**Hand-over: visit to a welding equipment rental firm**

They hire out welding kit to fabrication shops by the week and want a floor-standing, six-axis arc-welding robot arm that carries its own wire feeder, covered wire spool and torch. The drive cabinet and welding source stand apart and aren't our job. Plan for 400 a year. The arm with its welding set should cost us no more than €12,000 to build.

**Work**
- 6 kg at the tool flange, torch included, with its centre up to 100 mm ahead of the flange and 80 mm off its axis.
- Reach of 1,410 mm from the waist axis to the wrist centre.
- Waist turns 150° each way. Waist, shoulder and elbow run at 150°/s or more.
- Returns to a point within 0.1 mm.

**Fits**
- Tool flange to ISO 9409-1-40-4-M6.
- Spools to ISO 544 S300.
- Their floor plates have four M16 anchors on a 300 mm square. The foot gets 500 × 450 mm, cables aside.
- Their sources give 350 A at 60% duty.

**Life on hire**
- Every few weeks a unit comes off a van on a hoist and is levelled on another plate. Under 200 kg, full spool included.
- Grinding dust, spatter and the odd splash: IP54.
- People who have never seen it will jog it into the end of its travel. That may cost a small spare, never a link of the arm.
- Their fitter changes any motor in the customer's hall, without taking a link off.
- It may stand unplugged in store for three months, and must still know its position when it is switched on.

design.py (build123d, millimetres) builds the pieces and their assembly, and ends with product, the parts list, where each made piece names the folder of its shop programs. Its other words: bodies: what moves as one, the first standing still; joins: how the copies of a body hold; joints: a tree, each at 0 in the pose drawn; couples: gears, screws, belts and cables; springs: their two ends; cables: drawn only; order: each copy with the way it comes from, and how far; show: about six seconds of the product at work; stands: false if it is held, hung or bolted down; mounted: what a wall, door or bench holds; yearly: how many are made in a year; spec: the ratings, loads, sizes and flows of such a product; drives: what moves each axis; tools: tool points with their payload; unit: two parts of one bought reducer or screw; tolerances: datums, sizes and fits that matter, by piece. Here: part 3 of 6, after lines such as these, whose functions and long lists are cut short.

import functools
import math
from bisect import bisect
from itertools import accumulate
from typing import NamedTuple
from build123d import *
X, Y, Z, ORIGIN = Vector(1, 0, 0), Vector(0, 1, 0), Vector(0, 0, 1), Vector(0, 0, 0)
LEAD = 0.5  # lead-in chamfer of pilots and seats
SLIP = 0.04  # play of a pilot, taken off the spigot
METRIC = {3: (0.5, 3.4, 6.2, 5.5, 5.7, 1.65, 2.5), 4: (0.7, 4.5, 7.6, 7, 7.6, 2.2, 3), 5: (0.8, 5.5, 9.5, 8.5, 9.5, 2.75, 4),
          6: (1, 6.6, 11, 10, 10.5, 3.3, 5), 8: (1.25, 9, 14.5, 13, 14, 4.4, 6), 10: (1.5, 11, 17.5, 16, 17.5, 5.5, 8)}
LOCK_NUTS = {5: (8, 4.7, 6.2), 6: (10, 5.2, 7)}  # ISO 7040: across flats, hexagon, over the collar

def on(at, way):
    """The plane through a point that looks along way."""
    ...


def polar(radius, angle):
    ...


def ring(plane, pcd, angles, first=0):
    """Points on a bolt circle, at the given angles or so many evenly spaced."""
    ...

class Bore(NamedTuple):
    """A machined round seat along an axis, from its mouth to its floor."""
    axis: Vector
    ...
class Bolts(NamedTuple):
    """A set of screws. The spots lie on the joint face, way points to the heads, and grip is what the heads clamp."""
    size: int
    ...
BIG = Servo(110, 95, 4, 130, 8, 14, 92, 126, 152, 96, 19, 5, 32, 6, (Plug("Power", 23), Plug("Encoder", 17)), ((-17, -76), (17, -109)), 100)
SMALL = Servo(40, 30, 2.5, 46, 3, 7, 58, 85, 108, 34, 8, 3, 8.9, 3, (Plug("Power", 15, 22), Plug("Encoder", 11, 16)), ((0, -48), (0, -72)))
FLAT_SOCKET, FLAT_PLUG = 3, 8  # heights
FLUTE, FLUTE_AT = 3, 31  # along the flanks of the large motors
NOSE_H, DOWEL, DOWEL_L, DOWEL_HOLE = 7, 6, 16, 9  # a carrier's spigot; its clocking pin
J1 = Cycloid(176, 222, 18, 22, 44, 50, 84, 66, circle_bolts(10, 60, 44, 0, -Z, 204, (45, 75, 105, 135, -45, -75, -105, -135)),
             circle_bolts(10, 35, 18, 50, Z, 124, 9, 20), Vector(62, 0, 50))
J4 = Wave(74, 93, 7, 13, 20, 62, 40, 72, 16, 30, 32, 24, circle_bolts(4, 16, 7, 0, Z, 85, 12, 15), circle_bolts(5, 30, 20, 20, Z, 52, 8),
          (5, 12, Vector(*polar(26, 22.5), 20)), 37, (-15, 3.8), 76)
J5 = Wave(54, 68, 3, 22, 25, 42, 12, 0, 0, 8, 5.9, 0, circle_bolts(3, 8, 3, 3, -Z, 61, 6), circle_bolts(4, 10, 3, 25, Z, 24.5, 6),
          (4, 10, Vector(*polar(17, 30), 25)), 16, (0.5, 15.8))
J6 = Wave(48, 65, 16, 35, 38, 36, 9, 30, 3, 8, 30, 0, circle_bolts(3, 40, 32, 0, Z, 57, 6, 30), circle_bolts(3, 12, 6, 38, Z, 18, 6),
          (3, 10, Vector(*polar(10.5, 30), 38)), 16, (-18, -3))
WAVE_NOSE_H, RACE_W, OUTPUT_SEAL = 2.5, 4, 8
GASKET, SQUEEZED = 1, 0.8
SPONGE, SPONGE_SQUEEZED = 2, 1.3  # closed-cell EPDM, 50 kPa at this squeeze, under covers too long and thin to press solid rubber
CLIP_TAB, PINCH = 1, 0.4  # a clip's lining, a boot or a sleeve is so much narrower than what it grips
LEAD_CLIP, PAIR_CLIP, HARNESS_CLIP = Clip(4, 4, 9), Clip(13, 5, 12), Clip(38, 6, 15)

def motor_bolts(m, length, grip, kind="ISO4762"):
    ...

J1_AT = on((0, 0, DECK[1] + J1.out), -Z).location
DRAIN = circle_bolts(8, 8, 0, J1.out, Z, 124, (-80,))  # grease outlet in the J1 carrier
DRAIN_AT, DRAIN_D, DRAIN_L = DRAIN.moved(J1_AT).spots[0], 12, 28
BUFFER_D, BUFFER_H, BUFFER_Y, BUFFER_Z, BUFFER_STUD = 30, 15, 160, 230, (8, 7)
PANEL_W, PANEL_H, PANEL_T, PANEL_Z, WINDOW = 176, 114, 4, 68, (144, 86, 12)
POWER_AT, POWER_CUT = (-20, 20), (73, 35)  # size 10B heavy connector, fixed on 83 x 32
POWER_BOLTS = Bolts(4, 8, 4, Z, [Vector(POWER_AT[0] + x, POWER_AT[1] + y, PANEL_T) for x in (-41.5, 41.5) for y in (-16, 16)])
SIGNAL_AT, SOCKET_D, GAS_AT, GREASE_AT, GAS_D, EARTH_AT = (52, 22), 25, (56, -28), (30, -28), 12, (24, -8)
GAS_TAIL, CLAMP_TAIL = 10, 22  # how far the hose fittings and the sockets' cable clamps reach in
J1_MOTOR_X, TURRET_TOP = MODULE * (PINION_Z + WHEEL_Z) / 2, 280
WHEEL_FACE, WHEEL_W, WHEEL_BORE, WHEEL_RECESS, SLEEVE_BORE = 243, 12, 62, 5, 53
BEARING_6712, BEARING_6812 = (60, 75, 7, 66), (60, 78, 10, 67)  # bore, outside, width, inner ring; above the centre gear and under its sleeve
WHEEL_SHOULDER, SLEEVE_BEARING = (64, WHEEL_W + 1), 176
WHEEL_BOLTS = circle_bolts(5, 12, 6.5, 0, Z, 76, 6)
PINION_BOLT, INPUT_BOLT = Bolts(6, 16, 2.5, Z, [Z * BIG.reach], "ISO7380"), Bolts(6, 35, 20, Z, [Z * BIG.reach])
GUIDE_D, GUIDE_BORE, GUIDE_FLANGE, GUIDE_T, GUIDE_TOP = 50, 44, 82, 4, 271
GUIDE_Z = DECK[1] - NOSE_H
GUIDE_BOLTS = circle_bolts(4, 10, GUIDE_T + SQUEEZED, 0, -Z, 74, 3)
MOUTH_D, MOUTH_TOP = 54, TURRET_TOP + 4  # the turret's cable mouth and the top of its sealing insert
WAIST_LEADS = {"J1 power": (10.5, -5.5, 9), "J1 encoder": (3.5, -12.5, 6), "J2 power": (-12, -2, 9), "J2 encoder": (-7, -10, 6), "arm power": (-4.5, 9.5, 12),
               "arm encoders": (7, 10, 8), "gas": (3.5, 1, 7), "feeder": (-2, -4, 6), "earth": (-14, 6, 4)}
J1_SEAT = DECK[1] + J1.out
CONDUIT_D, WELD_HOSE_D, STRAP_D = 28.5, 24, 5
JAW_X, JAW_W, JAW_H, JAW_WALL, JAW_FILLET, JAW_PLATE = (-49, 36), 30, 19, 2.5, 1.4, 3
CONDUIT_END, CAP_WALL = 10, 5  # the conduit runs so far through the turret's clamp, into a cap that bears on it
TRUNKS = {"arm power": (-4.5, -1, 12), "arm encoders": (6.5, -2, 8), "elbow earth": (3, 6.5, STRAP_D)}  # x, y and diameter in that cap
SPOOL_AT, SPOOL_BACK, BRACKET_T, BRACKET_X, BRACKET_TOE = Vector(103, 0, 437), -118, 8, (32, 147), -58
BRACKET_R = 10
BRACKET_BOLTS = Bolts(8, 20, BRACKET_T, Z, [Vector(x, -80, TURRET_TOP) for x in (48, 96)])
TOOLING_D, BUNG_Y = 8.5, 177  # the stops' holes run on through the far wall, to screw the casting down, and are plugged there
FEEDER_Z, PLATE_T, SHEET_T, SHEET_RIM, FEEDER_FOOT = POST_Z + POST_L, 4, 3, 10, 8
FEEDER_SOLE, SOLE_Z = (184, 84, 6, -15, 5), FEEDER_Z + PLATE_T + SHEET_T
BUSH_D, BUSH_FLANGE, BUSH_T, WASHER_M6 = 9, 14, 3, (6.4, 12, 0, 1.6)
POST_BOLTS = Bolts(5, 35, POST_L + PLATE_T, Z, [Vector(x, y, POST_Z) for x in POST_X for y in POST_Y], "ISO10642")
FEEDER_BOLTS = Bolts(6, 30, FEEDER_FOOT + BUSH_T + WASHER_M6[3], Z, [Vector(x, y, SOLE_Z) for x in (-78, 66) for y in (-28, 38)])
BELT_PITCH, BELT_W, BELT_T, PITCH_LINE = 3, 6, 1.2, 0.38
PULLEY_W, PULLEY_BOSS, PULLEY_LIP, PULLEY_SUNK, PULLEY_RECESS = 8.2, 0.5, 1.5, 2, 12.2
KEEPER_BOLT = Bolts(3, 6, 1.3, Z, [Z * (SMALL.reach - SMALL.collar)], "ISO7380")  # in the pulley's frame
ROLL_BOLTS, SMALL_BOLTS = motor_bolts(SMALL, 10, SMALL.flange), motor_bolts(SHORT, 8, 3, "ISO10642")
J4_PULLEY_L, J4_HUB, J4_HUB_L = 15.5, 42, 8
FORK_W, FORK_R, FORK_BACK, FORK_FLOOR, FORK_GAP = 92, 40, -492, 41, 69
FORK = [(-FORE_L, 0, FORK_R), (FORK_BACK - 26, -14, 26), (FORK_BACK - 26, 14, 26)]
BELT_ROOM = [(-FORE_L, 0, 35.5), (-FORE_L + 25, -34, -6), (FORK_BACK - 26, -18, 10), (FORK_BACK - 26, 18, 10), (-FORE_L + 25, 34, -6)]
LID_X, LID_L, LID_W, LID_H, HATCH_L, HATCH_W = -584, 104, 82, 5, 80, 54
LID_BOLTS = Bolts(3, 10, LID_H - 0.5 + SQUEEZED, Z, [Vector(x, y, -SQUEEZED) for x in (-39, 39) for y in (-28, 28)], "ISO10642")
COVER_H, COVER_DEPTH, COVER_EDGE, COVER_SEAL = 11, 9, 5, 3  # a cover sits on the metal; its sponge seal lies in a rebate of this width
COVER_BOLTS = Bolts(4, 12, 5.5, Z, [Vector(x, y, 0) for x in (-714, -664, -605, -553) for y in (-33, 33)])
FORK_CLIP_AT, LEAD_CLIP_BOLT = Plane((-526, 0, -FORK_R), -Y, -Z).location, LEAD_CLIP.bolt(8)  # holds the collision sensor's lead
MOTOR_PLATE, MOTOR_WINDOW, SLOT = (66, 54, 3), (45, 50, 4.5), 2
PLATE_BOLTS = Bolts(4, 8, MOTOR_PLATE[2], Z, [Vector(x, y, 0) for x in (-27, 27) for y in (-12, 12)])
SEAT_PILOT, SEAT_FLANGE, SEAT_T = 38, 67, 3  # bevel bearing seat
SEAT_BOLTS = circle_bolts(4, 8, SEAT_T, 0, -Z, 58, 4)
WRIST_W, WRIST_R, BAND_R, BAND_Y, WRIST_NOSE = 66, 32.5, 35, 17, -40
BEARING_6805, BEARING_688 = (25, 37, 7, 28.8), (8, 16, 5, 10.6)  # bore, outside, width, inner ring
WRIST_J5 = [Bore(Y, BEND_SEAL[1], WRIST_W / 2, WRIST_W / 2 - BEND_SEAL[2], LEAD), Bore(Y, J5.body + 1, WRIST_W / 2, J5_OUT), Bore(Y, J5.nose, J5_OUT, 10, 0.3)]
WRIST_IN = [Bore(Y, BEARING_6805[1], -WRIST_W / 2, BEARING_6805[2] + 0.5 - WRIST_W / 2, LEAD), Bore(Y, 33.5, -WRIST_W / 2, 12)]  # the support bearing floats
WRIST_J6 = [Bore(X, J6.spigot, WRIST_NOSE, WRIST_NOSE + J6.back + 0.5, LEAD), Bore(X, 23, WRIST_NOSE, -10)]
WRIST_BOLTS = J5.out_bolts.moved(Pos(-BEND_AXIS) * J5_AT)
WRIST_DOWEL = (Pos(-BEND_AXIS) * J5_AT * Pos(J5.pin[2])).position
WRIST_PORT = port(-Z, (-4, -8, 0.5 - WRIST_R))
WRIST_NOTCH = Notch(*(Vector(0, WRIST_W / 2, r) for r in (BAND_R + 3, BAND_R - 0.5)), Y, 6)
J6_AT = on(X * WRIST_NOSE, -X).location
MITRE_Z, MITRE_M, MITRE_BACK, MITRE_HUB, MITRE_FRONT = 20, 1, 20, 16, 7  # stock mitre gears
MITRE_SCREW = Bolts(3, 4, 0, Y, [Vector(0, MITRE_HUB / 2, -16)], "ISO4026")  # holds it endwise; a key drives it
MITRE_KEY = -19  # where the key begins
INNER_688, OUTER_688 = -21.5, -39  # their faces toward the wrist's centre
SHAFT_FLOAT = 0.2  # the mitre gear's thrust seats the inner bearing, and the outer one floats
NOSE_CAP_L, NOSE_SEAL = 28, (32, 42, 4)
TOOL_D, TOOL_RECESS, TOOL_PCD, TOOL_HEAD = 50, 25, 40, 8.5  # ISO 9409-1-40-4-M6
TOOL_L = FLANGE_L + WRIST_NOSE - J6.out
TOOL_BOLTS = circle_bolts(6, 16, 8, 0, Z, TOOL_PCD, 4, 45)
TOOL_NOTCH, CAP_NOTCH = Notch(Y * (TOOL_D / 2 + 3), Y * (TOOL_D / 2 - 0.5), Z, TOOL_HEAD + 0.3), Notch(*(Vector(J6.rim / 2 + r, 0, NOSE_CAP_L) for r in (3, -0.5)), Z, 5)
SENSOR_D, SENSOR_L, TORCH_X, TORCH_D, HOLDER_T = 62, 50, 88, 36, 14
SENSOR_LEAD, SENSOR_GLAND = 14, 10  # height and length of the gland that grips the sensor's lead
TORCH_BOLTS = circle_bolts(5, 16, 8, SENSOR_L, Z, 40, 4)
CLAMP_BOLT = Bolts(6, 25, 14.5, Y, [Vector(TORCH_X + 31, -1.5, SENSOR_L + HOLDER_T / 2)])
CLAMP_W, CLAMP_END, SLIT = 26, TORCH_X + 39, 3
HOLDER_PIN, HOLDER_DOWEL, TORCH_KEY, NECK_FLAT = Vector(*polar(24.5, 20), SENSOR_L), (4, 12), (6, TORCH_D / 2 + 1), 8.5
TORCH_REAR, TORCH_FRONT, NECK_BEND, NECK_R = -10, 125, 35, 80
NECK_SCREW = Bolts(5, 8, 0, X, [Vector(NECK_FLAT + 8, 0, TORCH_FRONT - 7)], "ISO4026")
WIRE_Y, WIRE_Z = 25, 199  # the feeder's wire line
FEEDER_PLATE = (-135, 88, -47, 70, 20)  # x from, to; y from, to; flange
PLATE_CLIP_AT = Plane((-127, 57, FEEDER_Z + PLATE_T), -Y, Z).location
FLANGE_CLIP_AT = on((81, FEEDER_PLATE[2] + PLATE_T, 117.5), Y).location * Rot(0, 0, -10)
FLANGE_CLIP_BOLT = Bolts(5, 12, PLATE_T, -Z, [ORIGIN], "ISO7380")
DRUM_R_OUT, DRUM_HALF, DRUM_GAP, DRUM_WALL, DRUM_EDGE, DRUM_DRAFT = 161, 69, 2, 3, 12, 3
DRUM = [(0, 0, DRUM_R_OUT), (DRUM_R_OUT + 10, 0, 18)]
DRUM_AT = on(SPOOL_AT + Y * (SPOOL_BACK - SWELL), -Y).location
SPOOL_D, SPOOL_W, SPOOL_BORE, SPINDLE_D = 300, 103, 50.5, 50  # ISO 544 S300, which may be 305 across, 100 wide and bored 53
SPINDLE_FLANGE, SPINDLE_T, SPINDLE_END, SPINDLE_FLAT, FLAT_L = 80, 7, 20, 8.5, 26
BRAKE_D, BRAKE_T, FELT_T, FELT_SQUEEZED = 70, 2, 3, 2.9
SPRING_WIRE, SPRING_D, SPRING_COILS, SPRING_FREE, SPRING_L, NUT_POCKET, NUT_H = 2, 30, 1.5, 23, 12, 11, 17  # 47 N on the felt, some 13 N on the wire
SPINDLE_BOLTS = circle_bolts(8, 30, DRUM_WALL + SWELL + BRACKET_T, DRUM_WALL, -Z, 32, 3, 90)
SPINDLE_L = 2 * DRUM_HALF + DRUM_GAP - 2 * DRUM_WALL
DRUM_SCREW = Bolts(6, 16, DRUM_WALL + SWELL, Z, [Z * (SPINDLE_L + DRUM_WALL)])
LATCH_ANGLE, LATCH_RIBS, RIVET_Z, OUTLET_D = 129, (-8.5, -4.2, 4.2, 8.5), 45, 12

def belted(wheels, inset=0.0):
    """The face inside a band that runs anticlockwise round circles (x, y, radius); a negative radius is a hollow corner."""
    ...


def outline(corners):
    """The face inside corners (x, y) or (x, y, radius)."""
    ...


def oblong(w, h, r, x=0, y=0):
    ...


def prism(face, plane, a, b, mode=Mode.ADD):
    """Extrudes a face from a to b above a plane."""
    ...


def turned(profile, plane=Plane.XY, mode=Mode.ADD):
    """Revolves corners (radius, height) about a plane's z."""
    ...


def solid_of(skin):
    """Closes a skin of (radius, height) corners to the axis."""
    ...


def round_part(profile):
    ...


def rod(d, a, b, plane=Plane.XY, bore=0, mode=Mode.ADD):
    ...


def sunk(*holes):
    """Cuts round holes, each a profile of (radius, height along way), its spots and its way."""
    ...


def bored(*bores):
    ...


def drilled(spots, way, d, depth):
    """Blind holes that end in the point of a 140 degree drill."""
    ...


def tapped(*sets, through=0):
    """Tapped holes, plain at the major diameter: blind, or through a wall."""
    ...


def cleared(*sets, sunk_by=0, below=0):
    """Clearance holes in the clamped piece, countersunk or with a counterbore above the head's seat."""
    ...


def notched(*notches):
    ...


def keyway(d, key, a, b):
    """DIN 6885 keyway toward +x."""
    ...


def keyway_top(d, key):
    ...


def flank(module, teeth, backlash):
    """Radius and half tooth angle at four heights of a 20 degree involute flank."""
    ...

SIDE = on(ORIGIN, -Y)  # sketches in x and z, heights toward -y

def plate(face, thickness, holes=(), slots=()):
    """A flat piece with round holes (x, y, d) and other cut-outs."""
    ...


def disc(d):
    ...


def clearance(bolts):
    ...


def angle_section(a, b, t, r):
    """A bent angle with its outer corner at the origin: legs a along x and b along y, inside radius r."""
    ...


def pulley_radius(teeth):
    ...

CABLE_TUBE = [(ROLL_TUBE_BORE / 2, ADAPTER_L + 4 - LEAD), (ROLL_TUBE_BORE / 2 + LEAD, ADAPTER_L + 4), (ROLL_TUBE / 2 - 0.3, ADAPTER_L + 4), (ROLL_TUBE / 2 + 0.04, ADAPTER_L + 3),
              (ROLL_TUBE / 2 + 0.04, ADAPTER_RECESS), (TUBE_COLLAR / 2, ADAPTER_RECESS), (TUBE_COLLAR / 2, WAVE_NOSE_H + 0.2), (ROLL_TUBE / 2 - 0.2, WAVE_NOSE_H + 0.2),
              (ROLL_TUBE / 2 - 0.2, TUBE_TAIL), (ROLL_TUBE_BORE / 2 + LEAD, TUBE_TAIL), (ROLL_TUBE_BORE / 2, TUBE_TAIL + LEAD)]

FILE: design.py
def make_roll_tube():
    """Its collar is shut in between the adapter and the reducer's nose."""
    with BuildPart() as tube:
        turned(CABLE_TUBE)
    return tube.part


def make_side_cover():
    with BuildPart() as cover:
        prism(belted(FORK), Plane.XY, 0, COVER_H)
        fillet(cover.edges().group_by(Axis.Z)[-1], COVER_EDGE)
        prism(belted(BELT_ROOM), Plane.XY, 0, COVER_DEPTH, Mode.SUBTRACT)
        prism(belted(FORK, -1) - belted(FORK, COVER_SEAL), Plane.XY, 0, SPONGE_SQUEEZED, Mode.SUBTRACT)
        cleared(COVER_BOLTS, sunk_by=8)
    return cover.part


def make_cover_gasket():
    return plate(belted(FORK) - belted(FORK, COVER_SEAL), SPONGE)


LID_RIM, LID_PANEL = oblong(LID_L, LID_W, 12), oblong(LID_L - 13, LID_W - 13, 7.5)


def make_motor_lid():
    with BuildPart() as lid:
        prism(belted(LID_RIM), Plane.XY, 0, LID_H)
        chamfer(lid.edges().group_by(Axis.Z)[-1], LID_H - 1)
        prism(belted(LID_PANEL), Plane.XY, LID_H - 0.5, LID_H, Mode.SUBTRACT)
        cleared(LID_BOLTS)
    return lid.part


def make_lid_gasket():
    return plate(belted(LID_RIM), GASKET, clearance(LID_BOLTS), [oblong(HATCH_L - 4, HATCH_W - 4, 12)])


def make_motor_plate():
    w, h, t = MOTOR_PLATE
    with BuildPart() as piece:
        add(plate(belted(oblong(w, h, 3)), t, [(0, 0, SMALL.pilot + 0.2)], [[(p.X + s * SLOT / 2, p.Y, 2.25) for s in (-1, 1)] for p in PLATE_BOLTS.spots]))
        cleared(SMALL_BOLTS)
    return piece.part


def wrist_outline(radius):
    return [(0, 0, radius), (WRIST_NOSE, WRIST_R, 0), (WRIST_NOSE, -WRIST_R, 0)]


WRIST_ROUND = Bore(X, 68, WRIST_NOSE, WRIST_NOSE + 9)  # the nose's corners are milled round


def make_wrist_body():
    with BuildPart() as wrist:
        prism(belted(wrist_outline(WRIST_R)), SIDE, -BAND_Y, WRIST_W / 2)
        prism(belted(wrist_outline(BAND_R)), SIDE, -WRIST_W / 2, -BAND_Y)
        rod(110, WRIST_ROUND.mouth, WRIST_ROUND.floor, on(ORIGIN, X), WRIST_ROUND.d, Mode.SUBTRACT)
        bored(*WRIST_J5, *WRIST_IN, *WRIST_J6)
        cleared(WRIST_BOLTS, sunk_by=5)
        tapped(J6.case_bolts.moved(J6_AT))
        tapped(WRIST_PORT, through=18)
        drilled([WRIST_DOWEL], Y, J5.pin[0], J5.pin[1] / 2 + 0.6)
        notched(WRIST_NOTCH)
    return wrist.part


SEAT_NOSE, SEAT_SHOULDER = FORK_FLOOR + INNER_688, FORK_FLOOR - WRIST_W / 2
SEAT_FLOOR = FORK_FLOOR + OUTER_688 + SHAFT_FLOAT
BEARING_SEAT = [(7, SEAT_FLOOR), (8, SEAT_FLOOR), (8, 0.3 - SEAT_T), (8.3, -SEAT_T), (SEAT_FLANGE / 2, -SEAT_T), (SEAT_FLANGE / 2, 0), ((SEAT_PILOT - SLIP) / 2, 0), ((SEAT_PILOT - SLIP) / 2, 6),
                ((SEAT_PILOT - SLIP) / 2 - LEAD, 6.5), (14.2, 6.5), (14.2, SEAT_SHOULDER), (BEARING_6805[0] / 2, SEAT_SHOULDER), (BEARING_6805[0] / 2, SEAT_NOSE - LEAD),
                (BEARING_6805[0] / 2 - LEAD, SEAT_NOSE), (8.3, SEAT_NOSE), (8, SEAT_NOSE - 0.3), (8, SEAT_NOSE - 5), (7, SEAT_NOSE - 5)]


def make_bearing_seat():
    with BuildPart() as seat:
        turned(BEARING_SEAT)
        cleared(SEAT_BOLTS)
    return seat.part


SHAFT_END = -FORK_FLOOR - SMALL.reach
BEVEL_SHAFT = [(3.7, SHAFT_END), (4, SHAFT_END + 0.3), (4, INNER_688), (5.2, INNER_688), (5.2, -MITRE_BACK), (4, -MITRE_BACK), (4, -9.3), (3.7, -9)]
SHAFT_TAP = KEEPER_BOLT._replace(way=-Z, spots=[Z * SHAFT_END])
KEY_L, KEY_SEAT = 5.8, 2.2
KEYSEATS = [[(0, z, SMALL.key / 2) for z in (a, b + KEY_L - SMALL.key / 2)] for a, b in ((SHAFT_END - 3, SHAFT_END), (MITRE_KEY + SMALL.key / 2, MITRE_KEY))]

def make_bevel_shaft():
    with BuildPart() as shaft:
        turned(solid_of(BEVEL_SHAFT))
        tapped(SHAFT_TAP)
        for seat in KEYSEATS:
            prism(belted(seat), on(ORIGIN, X), KEY_SEAT, 5, Mode.SUBTRACT)
    return shaft.part


SPACER = [(4.05, 0), (5.2, 0), (5.2, INNER_688 - OUTER_688 - BEARING_688[2]), (4.05, INNER_688 - OUTER_688 - BEARING_688[2])]


def make_bearing_spacer():
    with BuildPart() as spacer:
        turned(SPACER)
    return spacer.part


NOSE_CAP = [(J6.body / 2, LEAD), (J6.body / 2 + LEAD, 0), (J6.rim / 2, 0), (J6.rim / 2, NOSE_CAP_L - LEAD), (J6.rim / 2 - LEAD, NOSE_CAP_L), (NOSE_SEAL[1] / 2 + LEAD, NOSE_CAP_L),
            (NOSE_SEAL[1] / 2, NOSE_CAP_L - LEAD), (NOSE_SEAL[1] / 2, NOSE_CAP_L - NOSE_SEAL[2]), (19, NOSE_CAP_L - NOSE_SEAL[2]), (19, 19.5), (J6.body / 2, 19.5)]
NOSE_CAP_BOLTS = J6.case_bolts.moved(Pos(0, 0, -J6.flange))
TWIST_LUG, TWIST_LUG_H, TWIST_LUG_AT = (6.2, 8, 1, 28.7), 7.3, 250  # J6's stop: it meets the head of a screw in the tool flange, which shears first


def make_nose_cap():
    with BuildPart() as cap:
        turned(NOSE_CAP)
        prism(Rot(0, 0, TWIST_LUG_AT) * belted(oblong(*TWIST_LUG)), Plane.XY, NOSE_CAP_L - 1, NOSE_CAP_L + TWIST_LUG_H)
        cleared(NOSE_CAP_BOLTS, sunk_by=15)
        notched(CAP_NOTCH)
    return cap.part


TOOL_SCREWS, TOOL_PIN = J6.out_bolts.moved(Pos(0, 0, -J6.out - TOOL_L)), J6.pin[2] - Z * (J6.out + TOOL_L)
TWIST_STOP = Bolts(3, 8, 0, Vector(*polar(1, 160)), [Vector(*polar(24.6, 160), -4.5)])  # opposite the nose cap's lug at J6's zero
TWIST_STOP_SEAT = Bore(TWIST_STOP.way, 6.4, 27, 24.6, 0, Z * -4.5)
TOOL_FLANGE = [(J6.nose / 2, 0.3 - TOOL_L), (J6.nose / 2 + 0.3, -TOOL_L), (NOSE_SEAL[0] / 2 - 0.6, -TOOL_L), (NOSE_SEAL[0] / 2, 1.2 - TOOL_L), (NOSE_SEAL[0] / 2, -TOOL_HEAD),
               (TOOL_D / 2, -TOOL_HEAD), (TOOL_D / 2, -LEAD), (TOOL_D / 2 - LEAD, 0), (TOOL_RECESS / 2 + LEAD, 0), (TOOL_RECESS / 2, -LEAD),
               (TOOL_RECESS / 2, TOOL_SCREWS.grip - TOOL_L), (J6.nose / 2, TOOL_SCREWS.grip - TOOL_L)]


def make_tool_flange():
    """ISO 9409-1-40-4-M6."""
    with BuildPart() as flange:
        turned(TOOL_FLANGE)
        cleared(TOOL_SCREWS)
        tapped(TOOL_BOLTS, through=TOOL_HEAD)
        bored(Bore(Z, DOWEL, 0, -TOOL_HEAD, 0, X * TOOL_PCD / 2))
        drilled([TOOL_PIN], -Z, J6.pin[0], TOOL_SCREWS.grip)
        bored(TWIST_STOP_SEAT)
        tapped(TWIST_STOP)
        notched(TOOL_NOTCH)
    return flange.part


HOLDER = [(0, 0, 28), (45, -30, -17), (TORCH_X, 0, 26), (TORCH_X + 26, -CLAMP_W / 2 - 5, -5), (CLAMP_END - 2, 2 - CLAMP_W / 2, 2),
          (CLAMP_END - 2, CLAMP_W / 2 - 2, 2), (TORCH_X + 26, CLAMP_W / 2 + 5, -5), (TORCH_X, 0, 26), (45, 30, -17)]
HOLDER_BORES = [Bore(Z, 16, SENSOR_L, SENSOR_L + HOLDER_T, LEAD), Bore(Z, TORCH_D, SENSOR_L, SENSOR_L + HOLDER_T, LEAD, X * TORCH_X)]


def torch_key(x, play=0):
    width, reach = TORCH_KEY
    return belted([(x - r, 0, width / 2 - play) for r in (TORCH_D / 2 - 5, reach)])


def make_torch_holder():
    with BuildPart() as holder:
        prism(belted(HOLDER), Plane.XY, SENSOR_L, SENSOR_L + HOLDER_T)
        bored(*HOLDER_BORES)
        prism(belted(oblong(50, SLIT, 0, TORCH_X + 25)), Plane.XY, SENSOR_L, SENSOR_L + HOLDER_T, Mode.SUBTRACT)
        prism(torch_key(TORCH_X), Plane.XY, SENSOR_L, SENSOR_L + HOLDER_T, Mode.SUBTRACT)
        drilled([HOLDER_PIN], -Z, HOLDER_DOWEL[0], HOLDER_T)
        cleared(TORCH_BOLTS, sunk_by=8)
        cleared(CLAMP_BOLT, below=-2)
        tapped(CLAMP_BOLT, through=CLAMP_W / 2)
    return holder.part


def make_feeder_plate():
    x0, x1, y0, y1, drop = FEEDER_PLATE
    top, t = FEEDER_Z + PLATE_T, PLATE_T
    with BuildPart() as channel:
        prism(outline([(y0, top - drop), (y0 + t, top - drop), (y0 + t, FEEDER_Z, t), (y1 - t, FEEDER_Z, t), (y1 - t, top - drop), (y1, top - drop), (y1, top, 2 * t), (y0, top, 2 * t)]),
              on(ORIGIN, X), x0, x1)
        cleared(POST_BOLTS)
        cleared(FEEDER_BOLTS, below=t + SHEET_T)
        cleared(FLANGE_CLIP_BOLT.moved(FLANGE_CLIP_AT))
        tapped(LEAD_CLIP_BOLT.moved(PLATE_CLIP_AT), through=t)
    return channel.part


def make_insulating_sheet():
    return plate(belted(oblong(*FEEDER_SOLE), -SHEET_RIM), SHEET_T, [(p.X, p.Y, BUSH_D + 0.2) for p in FEEDER_BOLTS.spots])


def make_spool_bracket():
    x0, x1 = BRACKET_X
    with BuildPart() as bracket:
        prism(angle_section(BRACKET_TOE - SPOOL_BACK, 220, BRACKET_T, BRACKET_R), on((0, SPOOL_BACK, TURRET_TOP), X), x0, x1)
        prism(belted([(x0, TURRET_TOP - 1, 0), (x1, TURRET_TOP - 1, 0), (SPOOL_AT.X, SPOOL_AT.Z, x1 - SPOOL_AT.X), (x0, TURRET_TOP + 40, 0)]), SIDE, 0, 200, Mode.INTERSECT)
        cleared(BRACKET_BOLTS, SPINDLE_BOLTS.moved(DRUM_AT))
    return bracket.part


SPINDLE_TOP, SPOOL_Z = DRUM_WALL + SPINDLE_L, DRUM_WALL + SPINDLE_T
SPINDLE = [(SPINDLE_FLANGE / 2, DRUM_WALL), (SPINDLE_FLANGE / 2, SPOOL_Z), (SPINDLE_D / 2, SPOOL_Z), (SPINDLE_D / 2, SPOOL_Z + SPOOL_W - 18),
           (SPINDLE_D / 2 - 5, SPOOL_Z + SPOOL_W - 5), (SPINDLE_END / 2, SPOOL_Z + SPOOL_W - 5), (SPINDLE_END / 2, SPINDLE_TOP - 1), (SPINDLE_END / 2 - 1, SPINDLE_TOP)]


def make_spool_spindle():
    """Insulates the live wire from the turret, even on a steel spool. Its end is M20 x 1.5, with a flat for the brake washer."""
    with BuildPart() as spindle:
        turned(solid_of(SPINDLE))
        tapped(SPINDLE_BOLTS, DRUM_SCREW)
        prism(belted(oblong(10, 30, 0, SPINDLE_FLAT + 5)), Plane.XY, SPINDLE_TOP - FLAT_L, SPINDLE_TOP, Mode.SUBTRACT)
    return spindle.part


def make_brake_spring():
    with BuildPart() as spring:
        rod(SPRING_D, 0, SPRING_L, bore=SPRING_D - 2 * SPRING_WIRE)
    return spring.part


def make_brake_washer():
    """Keyed on the spindle's flat, so that the spool can't turn the nut."""
    with BuildPart() as washer:
        rod(BRAKE_D, 0, BRAKE_T, bore=SPINDLE_END + 0.6)
        prism(belted(oblong(10, 30, 0, SPINDLE_FLAT + 5.3)), Plane.XY, 0, BRAKE_T)
    return washer.part


@functools.cache
def drum_form(inset, height=DRUM_HALF):
    """Half of the drum as a solid, floor down; inset by the wall it is the forming tool."""
    with BuildPart() as form:
        slope = math.tan(math.radians(DRUM_DRAFT))
        extrude(Plane.XY.offset(height) * belted(DRUM, inset + (DRUM_HALF - height) * slope), height - inset, dir=-Z, taper=DRUM_DRAFT)
        fillet(form.edges().group_by(Axis.Z)[0], DRUM_EDGE - inset)
    return form.part


def on_drum(angle, z, out=0):
    """The plane that touches the wall of a drum half at this angle and height."""
    tilt = math.radians(DRUM_DRAFT)
    way = Vector(*polar(math.cos(tilt), angle), -math.sin(tilt))
    return on(Vector(*polar(DRUM_R_OUT - (DRUM_HALF - z) * math.tan(tilt), angle), z) + way * out, way)


SPOUT_ANGLE = math.degrees(math.acos((DRUM_R_OUT - DRUM[1][2]) / DRUM[1][0]))
FLANK = on_drum(-SPOUT_ANGLE, 56)
OUTLET = FLANK.shift_origin(FLANK.origin + Vector(*polar(78, 90 - SPOUT_ANGLE)))  # where the wire runs off the top of the coil
LATCH_RIVETS, CATCH_RIVETS = ([on_drum(side * LATCH_ANGLE + a, RIVET_Z) for a in (-2, 2)] for side in (-1, 1))


def drum_half(holes):
    with BuildPart() as half:
        add(drum_form(0))
        add(drum_form(DRUM_WALL, DRUM_HALF + 1), mode=Mode.SUBTRACT)
        sunk(*((solid_of([(d / 2, -DRUM_WALL - 2), (d / 2, 1)]), [plane.origin], plane.z_dir) for plane, d in holes))
    return half.part


DRUM_BACK_HOLES = [*((on((x, y, 0), -Z), d) for x, y, d in clearance(SPINDLE_BOLTS)), (OUTLET, OUTLET_D + 0.3), *((p, 3.1) for p in CATCH_RIVETS)]
DRUM_FRONT_HOLES = [(on(ORIGIN, -Z), 6.6), *((p, 3.1) for p in LATCH_RIVETS)]


def make_drum_back():
    return drum_half(DRUM_BACK_HOLES)


def make_drum_front():
    return drum_half(DRUM_FRONT_HOLES)


# ================================================================ bought parts
def sleeve(bore, d, a, b):
    return round_part([(bore / 2, a), (d / 2, a), (d / 2, b), (bore / 2, b)])


def hexagon(across):
    return outline([polar(across / math.sqrt(3), 60 * k) for k in range(6)])


def make_screw(kind, d, length):
    _, _, _, cap, button, low, key = METRIC[d]
    r, tip = d / 2, min(0.12 * d, 0.6)
    head, top = {"ISO4762": ([(r, 0), (cap / 2, 0), (cap / 2, 0.9 * d), (0.45 * cap, d)], d),
                 "ISO7380": ([(r, 0), (button / 2, 0), (button / 2, 0.15 * low), (0.4 * button, 0.62 * low), (0.24 * button, low)], low),
                 "ISO10642": ([(r, -0.62 * d), (1.12 * d, 0)], 0), "ISO4026": ([(r, 0)], 0)}[kind]
    with BuildPart() as screw:
        turned(solid_of([(r - tip, -length), (r, tip - length), *head]))
        prism(hexagon(key if kind == "ISO4762" else 0.55 * d), Plane.XY, top - 0.42 * d, top, Mode.SUBTRACT)
    return screw.part


def make_nut(d, across, height):
    with BuildPart() as nut:
        prism(hexagon(across), Plane.XY, 0, height)
        rod(d, 0, height, mode=Mode.SUBTRACT)
    return nut.part


def make_lock_nut(d):
    across, height, collar = LOCK_NUTS[d]
    with BuildPart() as nut:
        add(make_nut(d, across, height))
        turned([(d / 2, height), (0.47 * across, height), (0.4 * across, collar), (d / 2, collar)])
    return nut.part


def make_dowel(d, length):
    return round_part(solid_of([(0.4 * d, 0), (d / 2, 0.1 * d), (d / 2, length - 0.1 * d), (0.4 * d, length)]))


def make_o_ring(bore):
    with BuildPart() as o_ring:
        Torus(bore / 2 + 1, 1)
    return o_ring.part


def make_lip_seal(shaft, d, width):
    a, b = shaft / 2 - 0.25, d / 2 + 0.12
    return round_part([(a + 1, 0), (b, 0), (b, width), (b - 1.4, width), (b - 1.4, 1.3), (a + 2, 1.3), (a + 1.6, 0.75 * width), (a, 0.75 * width), (a, 0.55 * width)])


def make_bearing_ring(size, inner, track=0):
    bore, d, width, land = size
    if not track:
        return sleeve(bore, land, 0, width) if inner else sleeve(land + 0.1, d, 0, width)
    r, back = (land / 2, bore / 2) if inner else (land / 2 + 0.05, d / 2)
    return round_part([(back, 0), (r, 0), (r, width / 2 - track), (r + track, width / 2), (r, width / 2 + track), (r, width), (back, width)])


def motor_section(m, a, b):
    """The square body of a motor, grooved at its corners where the screws pass."""
    prism(belted(oblong(m.side, m.side, m.side / 14)), Plane.XY, a, b)
    if m.through:
        r = min(3, m.screw / 2)
        corner = outline([(m.pcd / 2 - 0.95 * m.screw, -m.screw, r), (m.pcd / 2 - 2, -1.3 * m.screw), (m.pcd / 2 - 2, -30), (m.pcd, -30), (m.pcd, 30), (m.pcd / 2 - 2, 30),
                          (m.pcd / 2 - 2, 1.3 * m.screw), (m.pcd / 2 - 0.95 * m.screw, m.screw, r)])
        add([Rot(0, 0, 45 + 90 * k) * Solid.extrude(Plane.XY.offset(a) * corner, Z * (b - a)) for k in range(4)], mode=Mode.SUBTRACT)


def socket_plane(m, k):
    return Plane((m.sockets[k][0], m.side / 2, m.sockets[k][1]), X, Y)


def socket(m, k):
    """A plug's socket: the power one has a key, the encoder's a flat, so that neither takes the other's plug."""
    p, plane = m.plugs[k], socket_plane(m, k)
    if p.length:
        prism(belted(oblong(p.length, p.d, 1.5)), plane, -1, FLAT_SOCKET)
        prism(flat_insert(p, 0), plane, 0.5, FLAT_SOCKET, Mode.SUBTRACT)
        sunk((solid_of([(1, -4), (1, 0)]), [plane.from_local_coords(s) for s in p.screws], plane.z_dir))
    else:
        rod(p.d, -1, p.d / 2, plane)
        keyed = belted([(0, 0, 0.3 * p.d), (0.34 * p.d, 0, 0.06 * p.d)]) if k == 0 else disc(0.72 * p.d) & belted(oblong(p.d, p.d, 0, -0.22 * p.d))
        prism(keyed, plane, 0.15 * p.d, p.d, Mode.SUBTRACT)


def flat_insert(p, play):
    """The contacts' block, with one corner cut as its key."""
    x, y = p.length / 2 - 5 - play, p.d / 2 - 1.5 - play
    return outline([(x, y), (2 - x, y), (-x, y - 2), (-x, -y), (x, -y)])


def make_stator(m):
    with BuildPart() as stator:
        motor_section(m, -m.stator, -m.flange)
        if m is BIG:
            flutes = [Plane.XY.offset(-m.stator) * belted(oblong(FLUTE, FLUTE, 1, m.side / 2, y)) for y in (-FLUTE_AT, FLUTE_AT)]
            add([Rot(0, 0, 90 * k) * Solid.extrude(flute, Z * (m.stator - m.flange)) for k in range(4) for flute in flutes], mode=Mode.SUBTRACT)
        prism(belted(oblong(m.side, m.side, m.side / 14)), Plane.XY, -m.flange, 0)
        turned(solid_of([((m.pilot - SLIP) / 2, 0), ((m.pilot - SLIP) / 2, m.boss - LEAD), ((m.pilot - SLIP) / 2 - LEAD, m.boss)]))
        bored(Bore(Z, 0.84 * m.side, 3 - m.stator, -m.flange), Bore(Z, m.shaft + 3.05, m.boss, -m.stator))
        if m.seal:
            rod(m.seal + 4.8, -1.5, 0, bore=m.seal - 0.8, mode=Mode.SUBTRACT)
        if m.through:
            cleared(motor_bolts(m, 0, m.flange))
        else:
            tapped(SMALL_BOLTS)
        socket(m, 0)
    return stator.part


def make_winding(m):
    return sleeve(0.48 * m.side + 1, 0.84 * m.side, 5 - m.stator, -m.flange - 2)


def make_brake(m):
    with BuildPart() as brake:
        motor_section(m, -m.brake, -m.stator)
        bored(Bore(Z, 0.6 * m.side + 1, -m.stator - 2, -m.stator - 6), Bore(Z, m.shaft + 3.05, -m.stator, -m.brake))
        chamfer(brake.faces().sort_by(Axis.Z)[0].outer_wire().edges(), m.side / 100)
        socket(m, 1)
    return brake.part


def make_encoder(m):
    r, h = m.cap / 2, m.length - m.brake
    return round_part([(0, -m.length), (r - 1, -m.length, h / 4), (r, -m.brake), (r - 2.5, -m.brake), (r - 3.5, 2.5 - m.length), (0, 2.5 - m.length)])


def shaft_key(d, key, a, b):
    prism(belted(oblong(keyway_top(d, key) - 0.2, key - 0.02, 0, keyway_top(d, key) / 2 - 0.1)), Plane.XY, a, b)


def rotor_tap(m):
    return INPUT_BOLT if m.seal else KEEPER_BOLT.moved(Pos(0, 0, m.collar))


def make_rotor(m):
    """Shaft with its key, magnets, brake disc and code disc."""
    r, j = m.shaft / 2 - 0.005, m.shaft / 2 + 1.5
    drum = lambda radius, a, b: [(j, a), (radius, a), (radius, b), (j, b)]
    with BuildPart() as rotor:
        turned(solid_of([(0.35 * m.cap, -m.brake - 5), (0.35 * m.cap, -m.brake - 4), (j, -m.brake - 4), *drum(0.3 * m.side, -m.stator - 5.7, -m.stator - 2.3),
                         *drum(0.24 * m.side, 3.2 - m.stator, -m.flange - 0.2), (j, m.collar), (r, m.collar), (r, m.reach - 0.3), (r - 0.3, m.reach)]))
        shaft_key(m.shaft, m.key, m.collar + 0.5, m.reach - 0.5)
        tapped(rotor_tap(m))
    return rotor.part


def make_plug(p):
    """An angled plug with its coupling nut, whose cable leaves toward +x, or a flat one with its screws, whose cable leaves at either end."""
    d, top = p.d, FLAT_SOCKET + FLAT_PLUG
    with BuildPart() as plug:
        if p.length:
            prism(belted(oblong(p.length, d, 1.5)), Plane.XY, FLAT_SOCKET, top)
            prism(flat_insert(p, 0.1), Plane.XY, 0.6, FLAT_SOCKET)
            for s in p.screws:
                turned(solid_of([(1, -2.5), (1, FLAT_PLUG), (1.9, FLAT_PLUG), (1.9, FLAT_PLUG + 1.3)]), on(s, Z))
        else:
            turned([(d / 2, 0), (0.62 * d, 0), (0.62 * d, 0.7 * d), (0.5 * d, 0.75 * d), (0.5 * d, 1.65 * d, 0.35 * d), (0, 1.65 * d), (0, d / 2), (d / 2, d / 2)])
            turned(solid_of([(0.4 * d, 0), (0.4 * d, 0.8 * d), (0.46 * d, 0.8 * d), (0.46 * d, 1.2 * d), (0.3 * d, 1.4 * d)]), on(Z * 1.18 * d, X))
    return plug.part


SUN_D, SUN_Z = 78, (-10, 0)  # the sun gear inside the J1 reducer


def main_bearings(c):
    return 2 - c.back, c.front - 22


def make_cycloid_case(c):
    r, (low, high) = c.body / 2 - SLIP / 2, main_bearings(c)
    seat, land, groove = c.body / 2 - 5, c.carrier / 2 + 0.3, -c.back / 2
    with BuildPart() as case:
        turned([(land, -c.back), (r - LEAD, -c.back), (r, LEAD - c.back), (r, groove - 1.4), (c.body / 2 - 1.5, groove - 1.4), (c.body / 2 - 1.5, groove + 1.4), (r, groove + 1.4), (r, 0),
                (c.rim / 2, 0), (c.rim / 2, c.flange), (r, c.flange), (r, c.front), (seat, c.front), (seat, c.front - OUTPUT_SEAL),
                (land, c.front - OUTPUT_SEAL), (land, high + 10), (seat, high + 10), (seat, high), (seat - 3, high),
                (seat - 3, low + 10), (seat, low + 10), (seat, low), (land, low)])
        tapped(c.case_bolts, through=c.flange) if c.case_bolts.way.Z < 0 else cleared(c.case_bolts)
    return case.part


def make_main_bearing(c):
    return sleeve(c.carrier + 0.06, c.body - 10, 0, 10)


def carrier_waist(c):
    low, high = main_bearings(c)
    return (c.carrier + c.centre) / 4 + 3, low + 10.2, high - 0.2


def make_carrier(c):
    r, n, (waist, a, b) = c.carrier / 2, (c.nose - SLIP) / 2, carrier_waist(c)
    groove = c.out + NOSE_H / 2
    with BuildPart() as carrier:
        turned([(c.centre / 2, -c.back), (r, -c.back), (r, a), (waist, a), (waist, b), (r, b), (r, c.out), (n, c.out), (n, groove - 1.4), (c.nose / 2 - 1.5, groove - 1.4),
                (c.nose / 2 - 1.5, groove + 1.4), (n, groove + 1.4), (n, c.out + NOSE_H - LEAD), (n - LEAD, c.out + NOSE_H), (c.centre / 2, c.out + NOSE_H)])
        if c is J1:
            foot = J1_SEAT - SLEEVE_BEARING
            rod(SUN_D + 0.2, SUN_Z[0] - 0.05, SUN_Z[1] + 0.05, mode=Mode.SUBTRACT)
            rod(J1.centre + 4, -c.back, foot + 2, mode=Mode.SUBTRACT)
            rod(BEARING_6812[1], foot - BEARING_6812[2], foot, mode=Mode.SUBTRACT)
            drilled(DRAIN.spots, Z, 6, c.out + c.back)
        tapped(*carrier_taps(c))
        drilled([c.dowel], Z, DOWEL, DOWEL_L / 2)
    return carrier.part


def carrier_taps(c):
    return [c.out_bolts, *([GUIDE_BOLTS.moved(J1_AT.inverse() * Pos(0, 0, GUIDE_Z)), DRAIN] if c is J1 else [])]


def make_cycloid_disc(c):
    waist, a, b = carrier_waist(c)
    with BuildPart() as lobed:
        rod(c.body - 16.4, 0, (b - a) / 2 - 0.2, bore=2 * waist)
        sunk((solid_of([(c.body / 50, -1), (c.body / 50, 20)]), ring(Plane.XY, c.body - 14, 39), Z))
    return lobed.part


def make_input_gear():
    """Comes with the reducer, bored for the motor's shaft."""
    end = BIG.reach + INPUT_BOLT.grip
    with BuildPart() as gear:
        turned([(BIG.shaft / 2, BIG.collar + 1), (BIG.shaft / 2 + LEAD, BIG.collar + 0.5), (15, BIG.collar + 0.5), (15, BIG.reach + 4), (10, BIG.reach + 8), (10, end), (3.3, end), (3.3, BIG.reach), (BIG.shaft / 2, BIG.reach)])
        keyway(BIG.shaft, BIG.key, 0, BIG.reach)
    return gear.part


def make_input_sleeve():
    """The sun gear's sleeve, whose foot runs in a ball bearing in the carrier."""
    foot, journal, rim = SLEEVE_BEARING - WHEEL_FACE, BEARING_6812[0] / 2 - 0.03, J1_SEAT + J1.back + 0.5 - WHEEL_FACE
    shoulder, pilot = foot + BEARING_6812[2] + 0.05, (WHEEL_BORE - SLIP) / 2
    with BuildPart() as tube:
        turned([(SLEEVE_BORE / 2, foot), (journal, foot), (journal, shoulder), (WHEEL_SHOULDER[0] / 2, shoulder), (WHEEL_SHOULDER[0] / 2, rim), (44, rim), (44, 0),
                (pilot, 0), (pilot, WHEEL_RECESS - 1), (SLEEVE_BORE / 2, WHEEL_RECESS - 1)])
        rod(SUN_D, *SUN_Z, Plane(Pos(0, 0, -WHEEL_FACE) * J1_AT), SLEEVE_BORE)
        tapped(WHEEL_BOLTS, through=-rim)
    return tube.part


def make_wave_case(w):
    room, j, first = w.body / 2 - 5, w.race / 2, w.races[0]
    back = [(j, -w.back), ((w.spigot - SLIP) / 2, -w.back), ((w.spigot - SLIP) / 2, 0)] if w.back else [(j, 0)]
    with BuildPart() as case:
        turned([*back, (w.rim / 2, 0), (w.rim / 2, w.flange), ((w.body - SLIP) / 2, w.flange), ((w.body - SLIP) / 2, w.front - 1), (w.body / 2 - LEAD, w.front), (w.hub / 2 + 0.03, w.front),
                (w.hub / 2 + 0.03, w.front - 8), (room + 0.2, w.front - 8), (room + 0.2, w.start), (j, w.start)])
        rod(w.race + 6, first, max(first + RACE_W, -w.back), bore=w.race)
        cleared(w.case_bolts)
    return case.part


def make_wave_output(w):
    """Flexspline and output hub."""
    cup, start, n = w.body / 2 - 5, w.start + 0.2, (w.nose - SLIP) / 2
    with BuildPart() as output:
        turned([(w.hollow / 2, w.front - 9.4), (cup - 1, w.front - 9.4), (cup - 1, start), (cup, start), (cup, w.front - 8.2), (w.hub / 2, w.front - 8.2),
                (w.hub / 2, w.out), (n, w.out), (n, w.out + WAVE_NOSE_H), (w.hollow / 2, w.out + WAVE_NOSE_H)])
        if w.collar:
            rod(w.collar, w.front + 0.5, w.out, bore=w.nose)
        if w.races[1] > w.start:
            rod(w.race, w.front - 10, w.races[1] + RACE_W, mode=Mode.SUBTRACT)
        tapped(w.out_bolts)
        drilled([w.pin[2]], Z, w.pin[0], w.pin[1] / 2)
    return output.part


def make_input_bearing(w):
    return sleeve(w.shaft + 0.05, w.race, 0, RACE_W)


def wave_tap(w):
    return KEEPER_BOLT._replace(way=-Z, spots=[Z * -w.tail])


def make_wave_input(w):
    """Wave generator on its shaft: keyed for a pulley or gear, or with a flat for a set screw."""
    r, j, (first, second) = w.shaft / 2 - 0.005, w.shaft / 2 + 1.2, w.races
    start = max(w.start + 0.2, first + RACE_W + 0.3)
    shoulder = {J4.tail: J4_PULLEY_L - J4.tail, J5.tail: 0, J6.tail: WRIST_NOSE + MITRE_BACK}[w.tail]
    with BuildPart() as generator:
        rod(2 * r, -w.tail, max(start + 7, second + RACE_W - 0.3), bore=w.hollow)
        rod(2 * j, shoulder, first - 0.05, bore=w.hollow)
        rod(w.body - 12.2, start, start + 7, bore=w.hollow)
        if w is J4:
            prism(belted(oblong(20, 9, 0, 0, shoulder - 5.5)), on(ORIGIN, X), w.shaft / 2 - 0.5, w.shaft, Mode.SUBTRACT)
        else:
            shaft_key(w.shaft, SMALL.key, shoulder - KEY_L + 0.4, shoulder - 0.5)
        if w is J5:
            tapped(wave_tap(w))
    return generator.part


def make_belt(small, large, centres):
    """From a motor pulley at the origin to the driven pulley on +x."""
    wheels = [(0, 0, pulley_radius(small) + 0.01), (centres, 0, pulley_radius(large) + 0.01)]
    with BuildPart() as belt:
        prism(belted(wheels, -BELT_T), Plane.XY, PULLEY_LIP + 0.35, PULLEY_LIP + 0.35 + BELT_W)
        prism(belted(wheels), Plane.XY, 0, 20, Mode.SUBTRACT)
    return belt.part


def make_mitre_gear():
    """Straight teeth on a 45 degree cone whose apex is the origin."""
    cone, virtual, s = MITRE_M * MITRE_Z / math.sqrt(2), MITRE_Z * math.sqrt(2), math.sqrt(0.5)
    at = lambda along, up, k=1: (k * (along + up) * s, k * (up - along) * s)
    side = [(r * math.cos(a := math.radians(180 / virtual - half)) - cone, r * math.sin(a)) for r, half in flank(MITRE_M, virtual, 0.14)]
    side.append((1.5 * MITRE_M, side[-1][1] + 0.3))
    corners = [(u, v) for u, v in side] + [(u, -v) for u, v in side[::-1]]
    gap = lambda k: Face(Wire.make_polygon([(at(cone, u, k)[0], v * k, at(cone, u, k)[1]) for u, v in corners]))
    with BuildPart() as gear:
        toe = MITRE_FRONT / 10
        turned([(4, at(cone, -1.8, toe)[1]), at(cone, -1.8, toe), at(cone, MITRE_M, toe), at(cone, MITRE_M), at(cone, -2), (MITRE_HUB / 2, at(cone, -2)[1]), (MITRE_HUB / 2, -MITRE_BACK), (4, -MITRE_BACK)])
        cutter = Solid.make_loft([gap(0.6).outer_wire(), gap(1.08).outer_wire()], True)
        add([Rot(0, 0, 360 * (k + 0.5) / MITRE_Z) * cutter for k in range(MITRE_Z)], mode=Mode.SUBTRACT)
        keyway(SMALL.shaft, SMALL.key, -MITRE_BACK, 0)
        tapped(MITRE_SCREW, through=5)
    return gear.part


def make_key():
    with BuildPart() as key:
        prism(belted([(0, 1.6, 1.49), (0, KEY_L - 1.5, 1.49)]), on(ORIGIN, X), KEY_SEAT, KEY_SEAT + 3)
    return key.part


def make_buffer():
    d, length = BUFFER_STUD
    return round_part(solid_of([(d / 2, -length), (d / 2, 0), (BUFFER_D / 2, 0), (BUFFER_D / 2 - 1, BUFFER_H, 3)]))


def make_edge_bushing():
    """Lines the foot of the waist tube, where the cables turn."""
    r = GUIDE_BORE / 2
    return round_part([(r - 1.5, 14), (r - 0.3, 14), (r + 0.05, 12), (r + 0.05, 0), (r + 6, 0), (r + 6, -5, 1), (r - 1.5, -5, 4)])


def make_drain_fitting():
    return round_part([(2, -DRAIN.length), (DRAIN.size / 2, -DRAIN.length), (DRAIN.size / 2, 0), (DRAIN_D / 2, 0), (DRAIN_D / 2, DRAIN_L), (2, DRAIN_L)])


def make_grease_outlet():
    """A bulkhead fitting under its cap."""
    with BuildPart() as outlet:
        add(make_gland(GAS_D, 5, 12))
        turned(solid_of([(8, 8), (8, 18, 1.5)]))
    return outlet.part


def make_insulator():
    """A flanged bush, which lines a screw's way through the feeder's foot and the sheet."""
    bore, end = WASHER_M6[0] / 2, 0.5 - SHEET_T
    return round_part([(bore, end), (BUSH_D / 2, end), (BUSH_D / 2, FEEDER_FOOT), (BUSH_FLANGE / 2, FEEDER_FOOT), (BUSH_FLANGE / 2, FEEDER_FOOT + BUSH_T), (bore, FEEDER_FOOT + BUSH_T)])


def make_blanking_plug():
    return round_part(solid_of([(TOOLING_D / 2 - 0.3, 0), (TOOLING_D / 2 + 0.15, 1), (TOOLING_D / 2 + 0.15, 6)]))


def make_cable_insert():
    """Its bead is squeezed in the turret's mouth, which seals that and grips each cable."""
    r = MOUTH_D / 2
    with BuildPart() as insert:
        turned(solid_of([(r - 0.6, GUIDE_TOP + 1), (r + 2.2, GUIDE_TOP + 3), (r + 0.3, GUIDE_TOP + 4.5), (r + 0.3, TURRET_TOP), (r + 3, TURRET_TOP), (r + 2, MOUTH_TOP)]))
        sunk(*((solid_of([(d / 2, GUIDE_TOP), (d / 2, MOUTH_TOP + 1)]), [(x, y, 0)], Z) for x, y, d in WAIST_LEADS.values()))
    return insert.part


def make_clip(c):
    with BuildPart() as band:
        prism(belted([(0, 0, c.width / 2), (c.eye.X, -c.width / 2, 0), (c.eye.X, c.width / 2, 0)]), Plane.XY, 0, CLIP_TAB)
        rod(2 * c.eye.Z - 0.2, -c.width / 2 - 1, c.width / 2 + 1, on(c.eye, Y), c.d - PINCH)
        cleared(c.bolt(0))
    return band.part


def make_harness_grommet():
    """The base's clip squeezes it round each cable."""
    half = HARNESS_CLIP.width / 2
    with BuildPart() as grommet:
        rod(HARNESS_CLIP.d, -half, half)
        sunk(*((solid_of([((d - PINCH) / 2, -half), ((d - PINCH) / 2, half)]), [(x, y, 0)], Z) for x, y, d in WAIST_LEADS.values()))
    return grommet.part


def make_conduit_cap():
    """Grips the conduit's end and seals it round the trunks."""
    with BuildPart() as cap:
        prism(belted(oblong(CONDUIT_D + CAP_WALL, 2 * JAW_H, 4)), Plane.XY, -CAP_WALL, CONDUIT_END)
        rod(CONDUIT_D - PINCH, 0, CONDUIT_END, mode=Mode.SUBTRACT)
        sunk(*((solid_of([(d / 2, -CAP_WALL), (d / 2, 0)]), [(x, y, 0)], Z) for x, y, d in TRUNKS.values()))
    return cap.part


def make_gland(d, bore, length):
    """A bulkhead fitting or socket: thread to -z, hexagon, and barrel."""
    with BuildPart() as gland:
        turned([(bore / 2, -10), (d / 2, -10), (d / 2, 0), (0.58 * d, 0), (0.58 * d, length - 2), (0.52 * d, length), (bore / 2, length)])
        prism(hexagon(1.25 * d), Plane.XY, 0, 5)
        rod(bore, -10, length, mode=Mode.SUBTRACT)
    return gland.part


def make_panel_socket(d):
    with BuildPart() as fitting:
        add(make_gland(d, 0.6 * d, 22))
        rod(0.6 * d, -10, 8)
        rod(d - 3, -CLAMP_TAIL, -10)
        prism(belted(oblong(3, 3, 0, 0.3 * d)), Plane.XY, 8, 22, Mode.SUBTRACT)
    return fitting.part


def make_power_socket():
    with BuildPart() as housing:
        prism(belted(oblong(93, 43, 4)), Plane.XY, 0, 4)
        prism(belted(oblong(73, 43, 4)), Plane.XY, 4, 29)
        prism(belted(oblong(66, 35, 2)), Plane.XY, 14, 29, Mode.SUBTRACT)
        prism(belted(oblong(57, 27, 2)), Plane.XY, -14, 24)
        prism(belted(oblong(57, 16, 2)), Plane.XY, -CLAMP_TAIL, -14)
        sunk((solid_of([(1.1, 14), (1.1, 25)]), [(7 * i - 21, 4 * j - 10, 0) for i in range(7) for j in range(6)], Z))
        cleared(POWER_BOLTS.moved(Pos(-POWER_AT[0], -POWER_AT[1], -PANEL_T)))
    return housing.part


def make_collision_sensor():
    r = SENSOR_D / 2
    bellows = [p for z in (24, 29, 34) for p in ((r, z), (r - 2, z + 1.5), (r, z + 3))]
    with BuildPart() as sensor:
        turned(solid_of([((TOOL_RECESS - SLIP) / 2, -4), ((TOOL_RECESS - SLIP) / 2, 0), (r, 0), *bellows, (r, SENSOR_L - 3), (r - 3, SENSOR_L), (7.95, SENSOR_L), (7.95, SENSOR_L + 3)]))
        turned(solid_of([(5.5, r - 1), (5.5, r + 5), (4, r + 6), (3, r + SENSOR_GLAND)]), on(Z * SENSOR_LEAD, -X))
        cleared(TOOL_BOLTS, sunk_by=SENSOR_L)
        tapped(TORCH_BOLTS)
        drilled([X * TOOL_PCD / 2], -Z, DOWEL, DOWEL_L / 2)
        drilled([HOLDER_PIN], Z, HOLDER_DOWEL[0], HOLDER_DOWEL[1] / 2)
    return sensor.part


NECK_END = Plane((NECK_R * (math.cos(math.radians(NECK_BEND)) - 1), 0, 90 + NECK_R * math.sin(math.radians(NECK_BEND))), Y,
                 (-math.sin(math.radians(NECK_BEND)), 0, math.cos(math.radians(NECK_BEND))))


def neck_spigot(play):
    return disc(20 - 2 * play) & belted(oblong(30, 30, 0, NECK_FLAT - 15))


def make_torch_body():
    r = TORCH_D / 2
    with BuildPart() as body:
        turned([(2, TORCH_REAR), (23, TORCH_REAR, 3), (24, 22, 6), (r + 3, SENSOR_L), (r, SENSOR_L), (r, TORCH_FRONT - 2), (r - 2, TORCH_FRONT), (2, TORCH_FRONT)])
        prism(torch_key(0, SLIP / 2), Plane.XY, SENSOR_L - 3, SENSOR_L + HOLDER_T)
        prism(neck_spigot(0), Plane.XY, TORCH_FRONT - 14, TORCH_FRONT, Mode.SUBTRACT)
        tapped(NECK_SCREW, through=NECK_SCREW.length + 1)
    return body.part

def make_swan_neck():
    with BuildPart() as neck:
        turned(solid_of([(14, 0), (14, 20), (9, 24), (9, 90)]))
        prism(neck_spigot(SLIP / 2), Plane.XY, -13, 0)
        revolve(Plane.XY.offset(90) * disc(18), Axis((-NECK_R, 0, 90), -Y), NECK_BEND)
        turned([(0, 0), (9, 0), (9, 14), (11.5, 14), (11.5, 58), (9, 80), (7.5, 80), (9, 52), (3, 52), (3, 80), (0, 80)], NECK_END)
    return neck.part


FEEDER_TOP, FEEDER_MOTOR = SOLE_Z + FEEDER_FOOT, Vector(-26, 0, 186)
ROLLS = [Vector(x, 11, WIRE_Z + z) for x in (-52, -8) for z in (-16, 16)]
WIRE_LINE = on((0, WIRE_Y, WIRE_Z), -X)
VALVE_AT, LUG_AT, BOOT_L, GAS_NIPPLE = Vector(42, -12, FEEDER_TOP), Vector(118, 12, FEEDER_TOP + 8), 36, 130
VALVE_BOLTS, VALVE_NIPPLE = Bolts(4, 10, 3, Z, [Vector(-8, 17, 0), Vector(8, -17, 0)]), 20
GUARD_Y, GUARD_T = (12, 39), 1.5
GUARD_SCREW = Bolts(DRUM_SCREW.size, DRUM_SCREW.length, GUARD_T, Y, [Vector(-30, GUARD_Y[1] - GUARD_T, WIRE_Z + 27)])
PIGTAIL_AT, PIGTAIL_PIN, PIGTAIL_L = Pos(-248, WIRE_Y, WIRE_Z) * Rot(110, 0, 0) * Pos(0, 0, 22.6), 8, 18  # the plug of the torch's touch-sense lead


def make_wire_feeder():
    """Frame, geared motor, four rolls with their pressure knobs, wire inlet and current lug."""
    with BuildPart() as feeder:
        prism(belted(oblong(*FEEDER_SOLE)), Plane.XY, SOLE_Z, FEEDER_TOP)
        prism(outline([(-108, FEEDER_TOP), (24, FEEDER_TOP), (24, 248, 14), (-108, 248, 10)]), SIDE, -12, 0)
        prism(belted(oblong(22, 97, 4, -97, FEEDER_TOP + 44.5)), SIDE, -42, 22)
        prism(belted(oblong(12, 30, 3, 17, WIRE_Z)), SIDE, -36, -12)
        for x in (-52, -8):
            turned(solid_of([(4, 244), (4, 256), (10, 256), (11, 284, 2)]), on((x, 6, 0), Z))
        turned(solid_of([(42, 0), (42, 10), (36, 12), (36, 20), (40, 20), (40, 52, 5), (30, 52), (29, 50), (10, 50), (9, 55)]), on(FEEDER_MOTOR, -Y))
        prism(belted(oblong(18, 22, 3, FEEDER_MOTOR.X + 38, FEEDER_MOTOR.Z - 18)), SIDE, 22, 44)
        for p in ROLLS:
            turned(solid_of([(15.8, 0), (15.8, 13.4), (15, 14), (15.8, 14.6), (15.8, 20), (6, 20), (6, 25, 1)]), on(p, Y))
        rod(12, -56, -22, WIRE_LINE, 6)
        rod(12, 0, GUARD_SCREW.spots[0].Y - GUARD_Y[0], on(GUARD_SCREW.spots[0], -Y))
        tapped(GUARD_SCREW)
        turned(solid_of([(7, -64), (7, -22), (10, -22), (10, 0)]), on(LUG_AT, X))
        prism(belted(oblong(24, 12, 2, LUG_AT.X - 54, LUG_AT.Y)), Plane.XY, FEEDER_TOP, LUG_AT.Z)
        rod(16, 96, 108, WIRE_LINE, mode=Mode.SUBTRACT)
        tapped(VALVE_BOLTS.moved(Pos(VALVE_AT)), through=FEEDER_FOOT)
        sunk((solid_of([(BUSH_D / 2 + 0.1, 0), (BUSH_D / 2 + 0.1, FEEDER_FOOT)]), FEEDER_BOLTS.spots, Z))
    return feeder.part


def make_roll_guard():
    """The feeder's own clear cover over its live rolls"""
    hood = oblong(81, 70, 6, -30, WIRE_Z)
    with BuildPart() as guard:
        prism(belted(hood), SIDE, -GUARD_Y[1], -GUARD_Y[0])
        prism(belted(hood, GUARD_T), SIDE, GUARD_T - GUARD_Y[1], -GUARD_Y[0], Mode.SUBTRACT)
        cleared(GUARD_SCREW)
        rod(6, -20, 80, WIRE_LINE, mode=Mode.SUBTRACT)
    return guard.part


def make_lug_boot():
    """Covers the feeder's current lug and the end of the welding cable."""
    a, b = 9.4, WELD_HOSE_D / 2 - PINCH
    return round_part([(a, -40), (a + 2, -40), (a + 2, -26), (b + 2, -14), (b + 1.5, BOOT_L), (b, BOOT_L), (b, 0), (a, 0)])
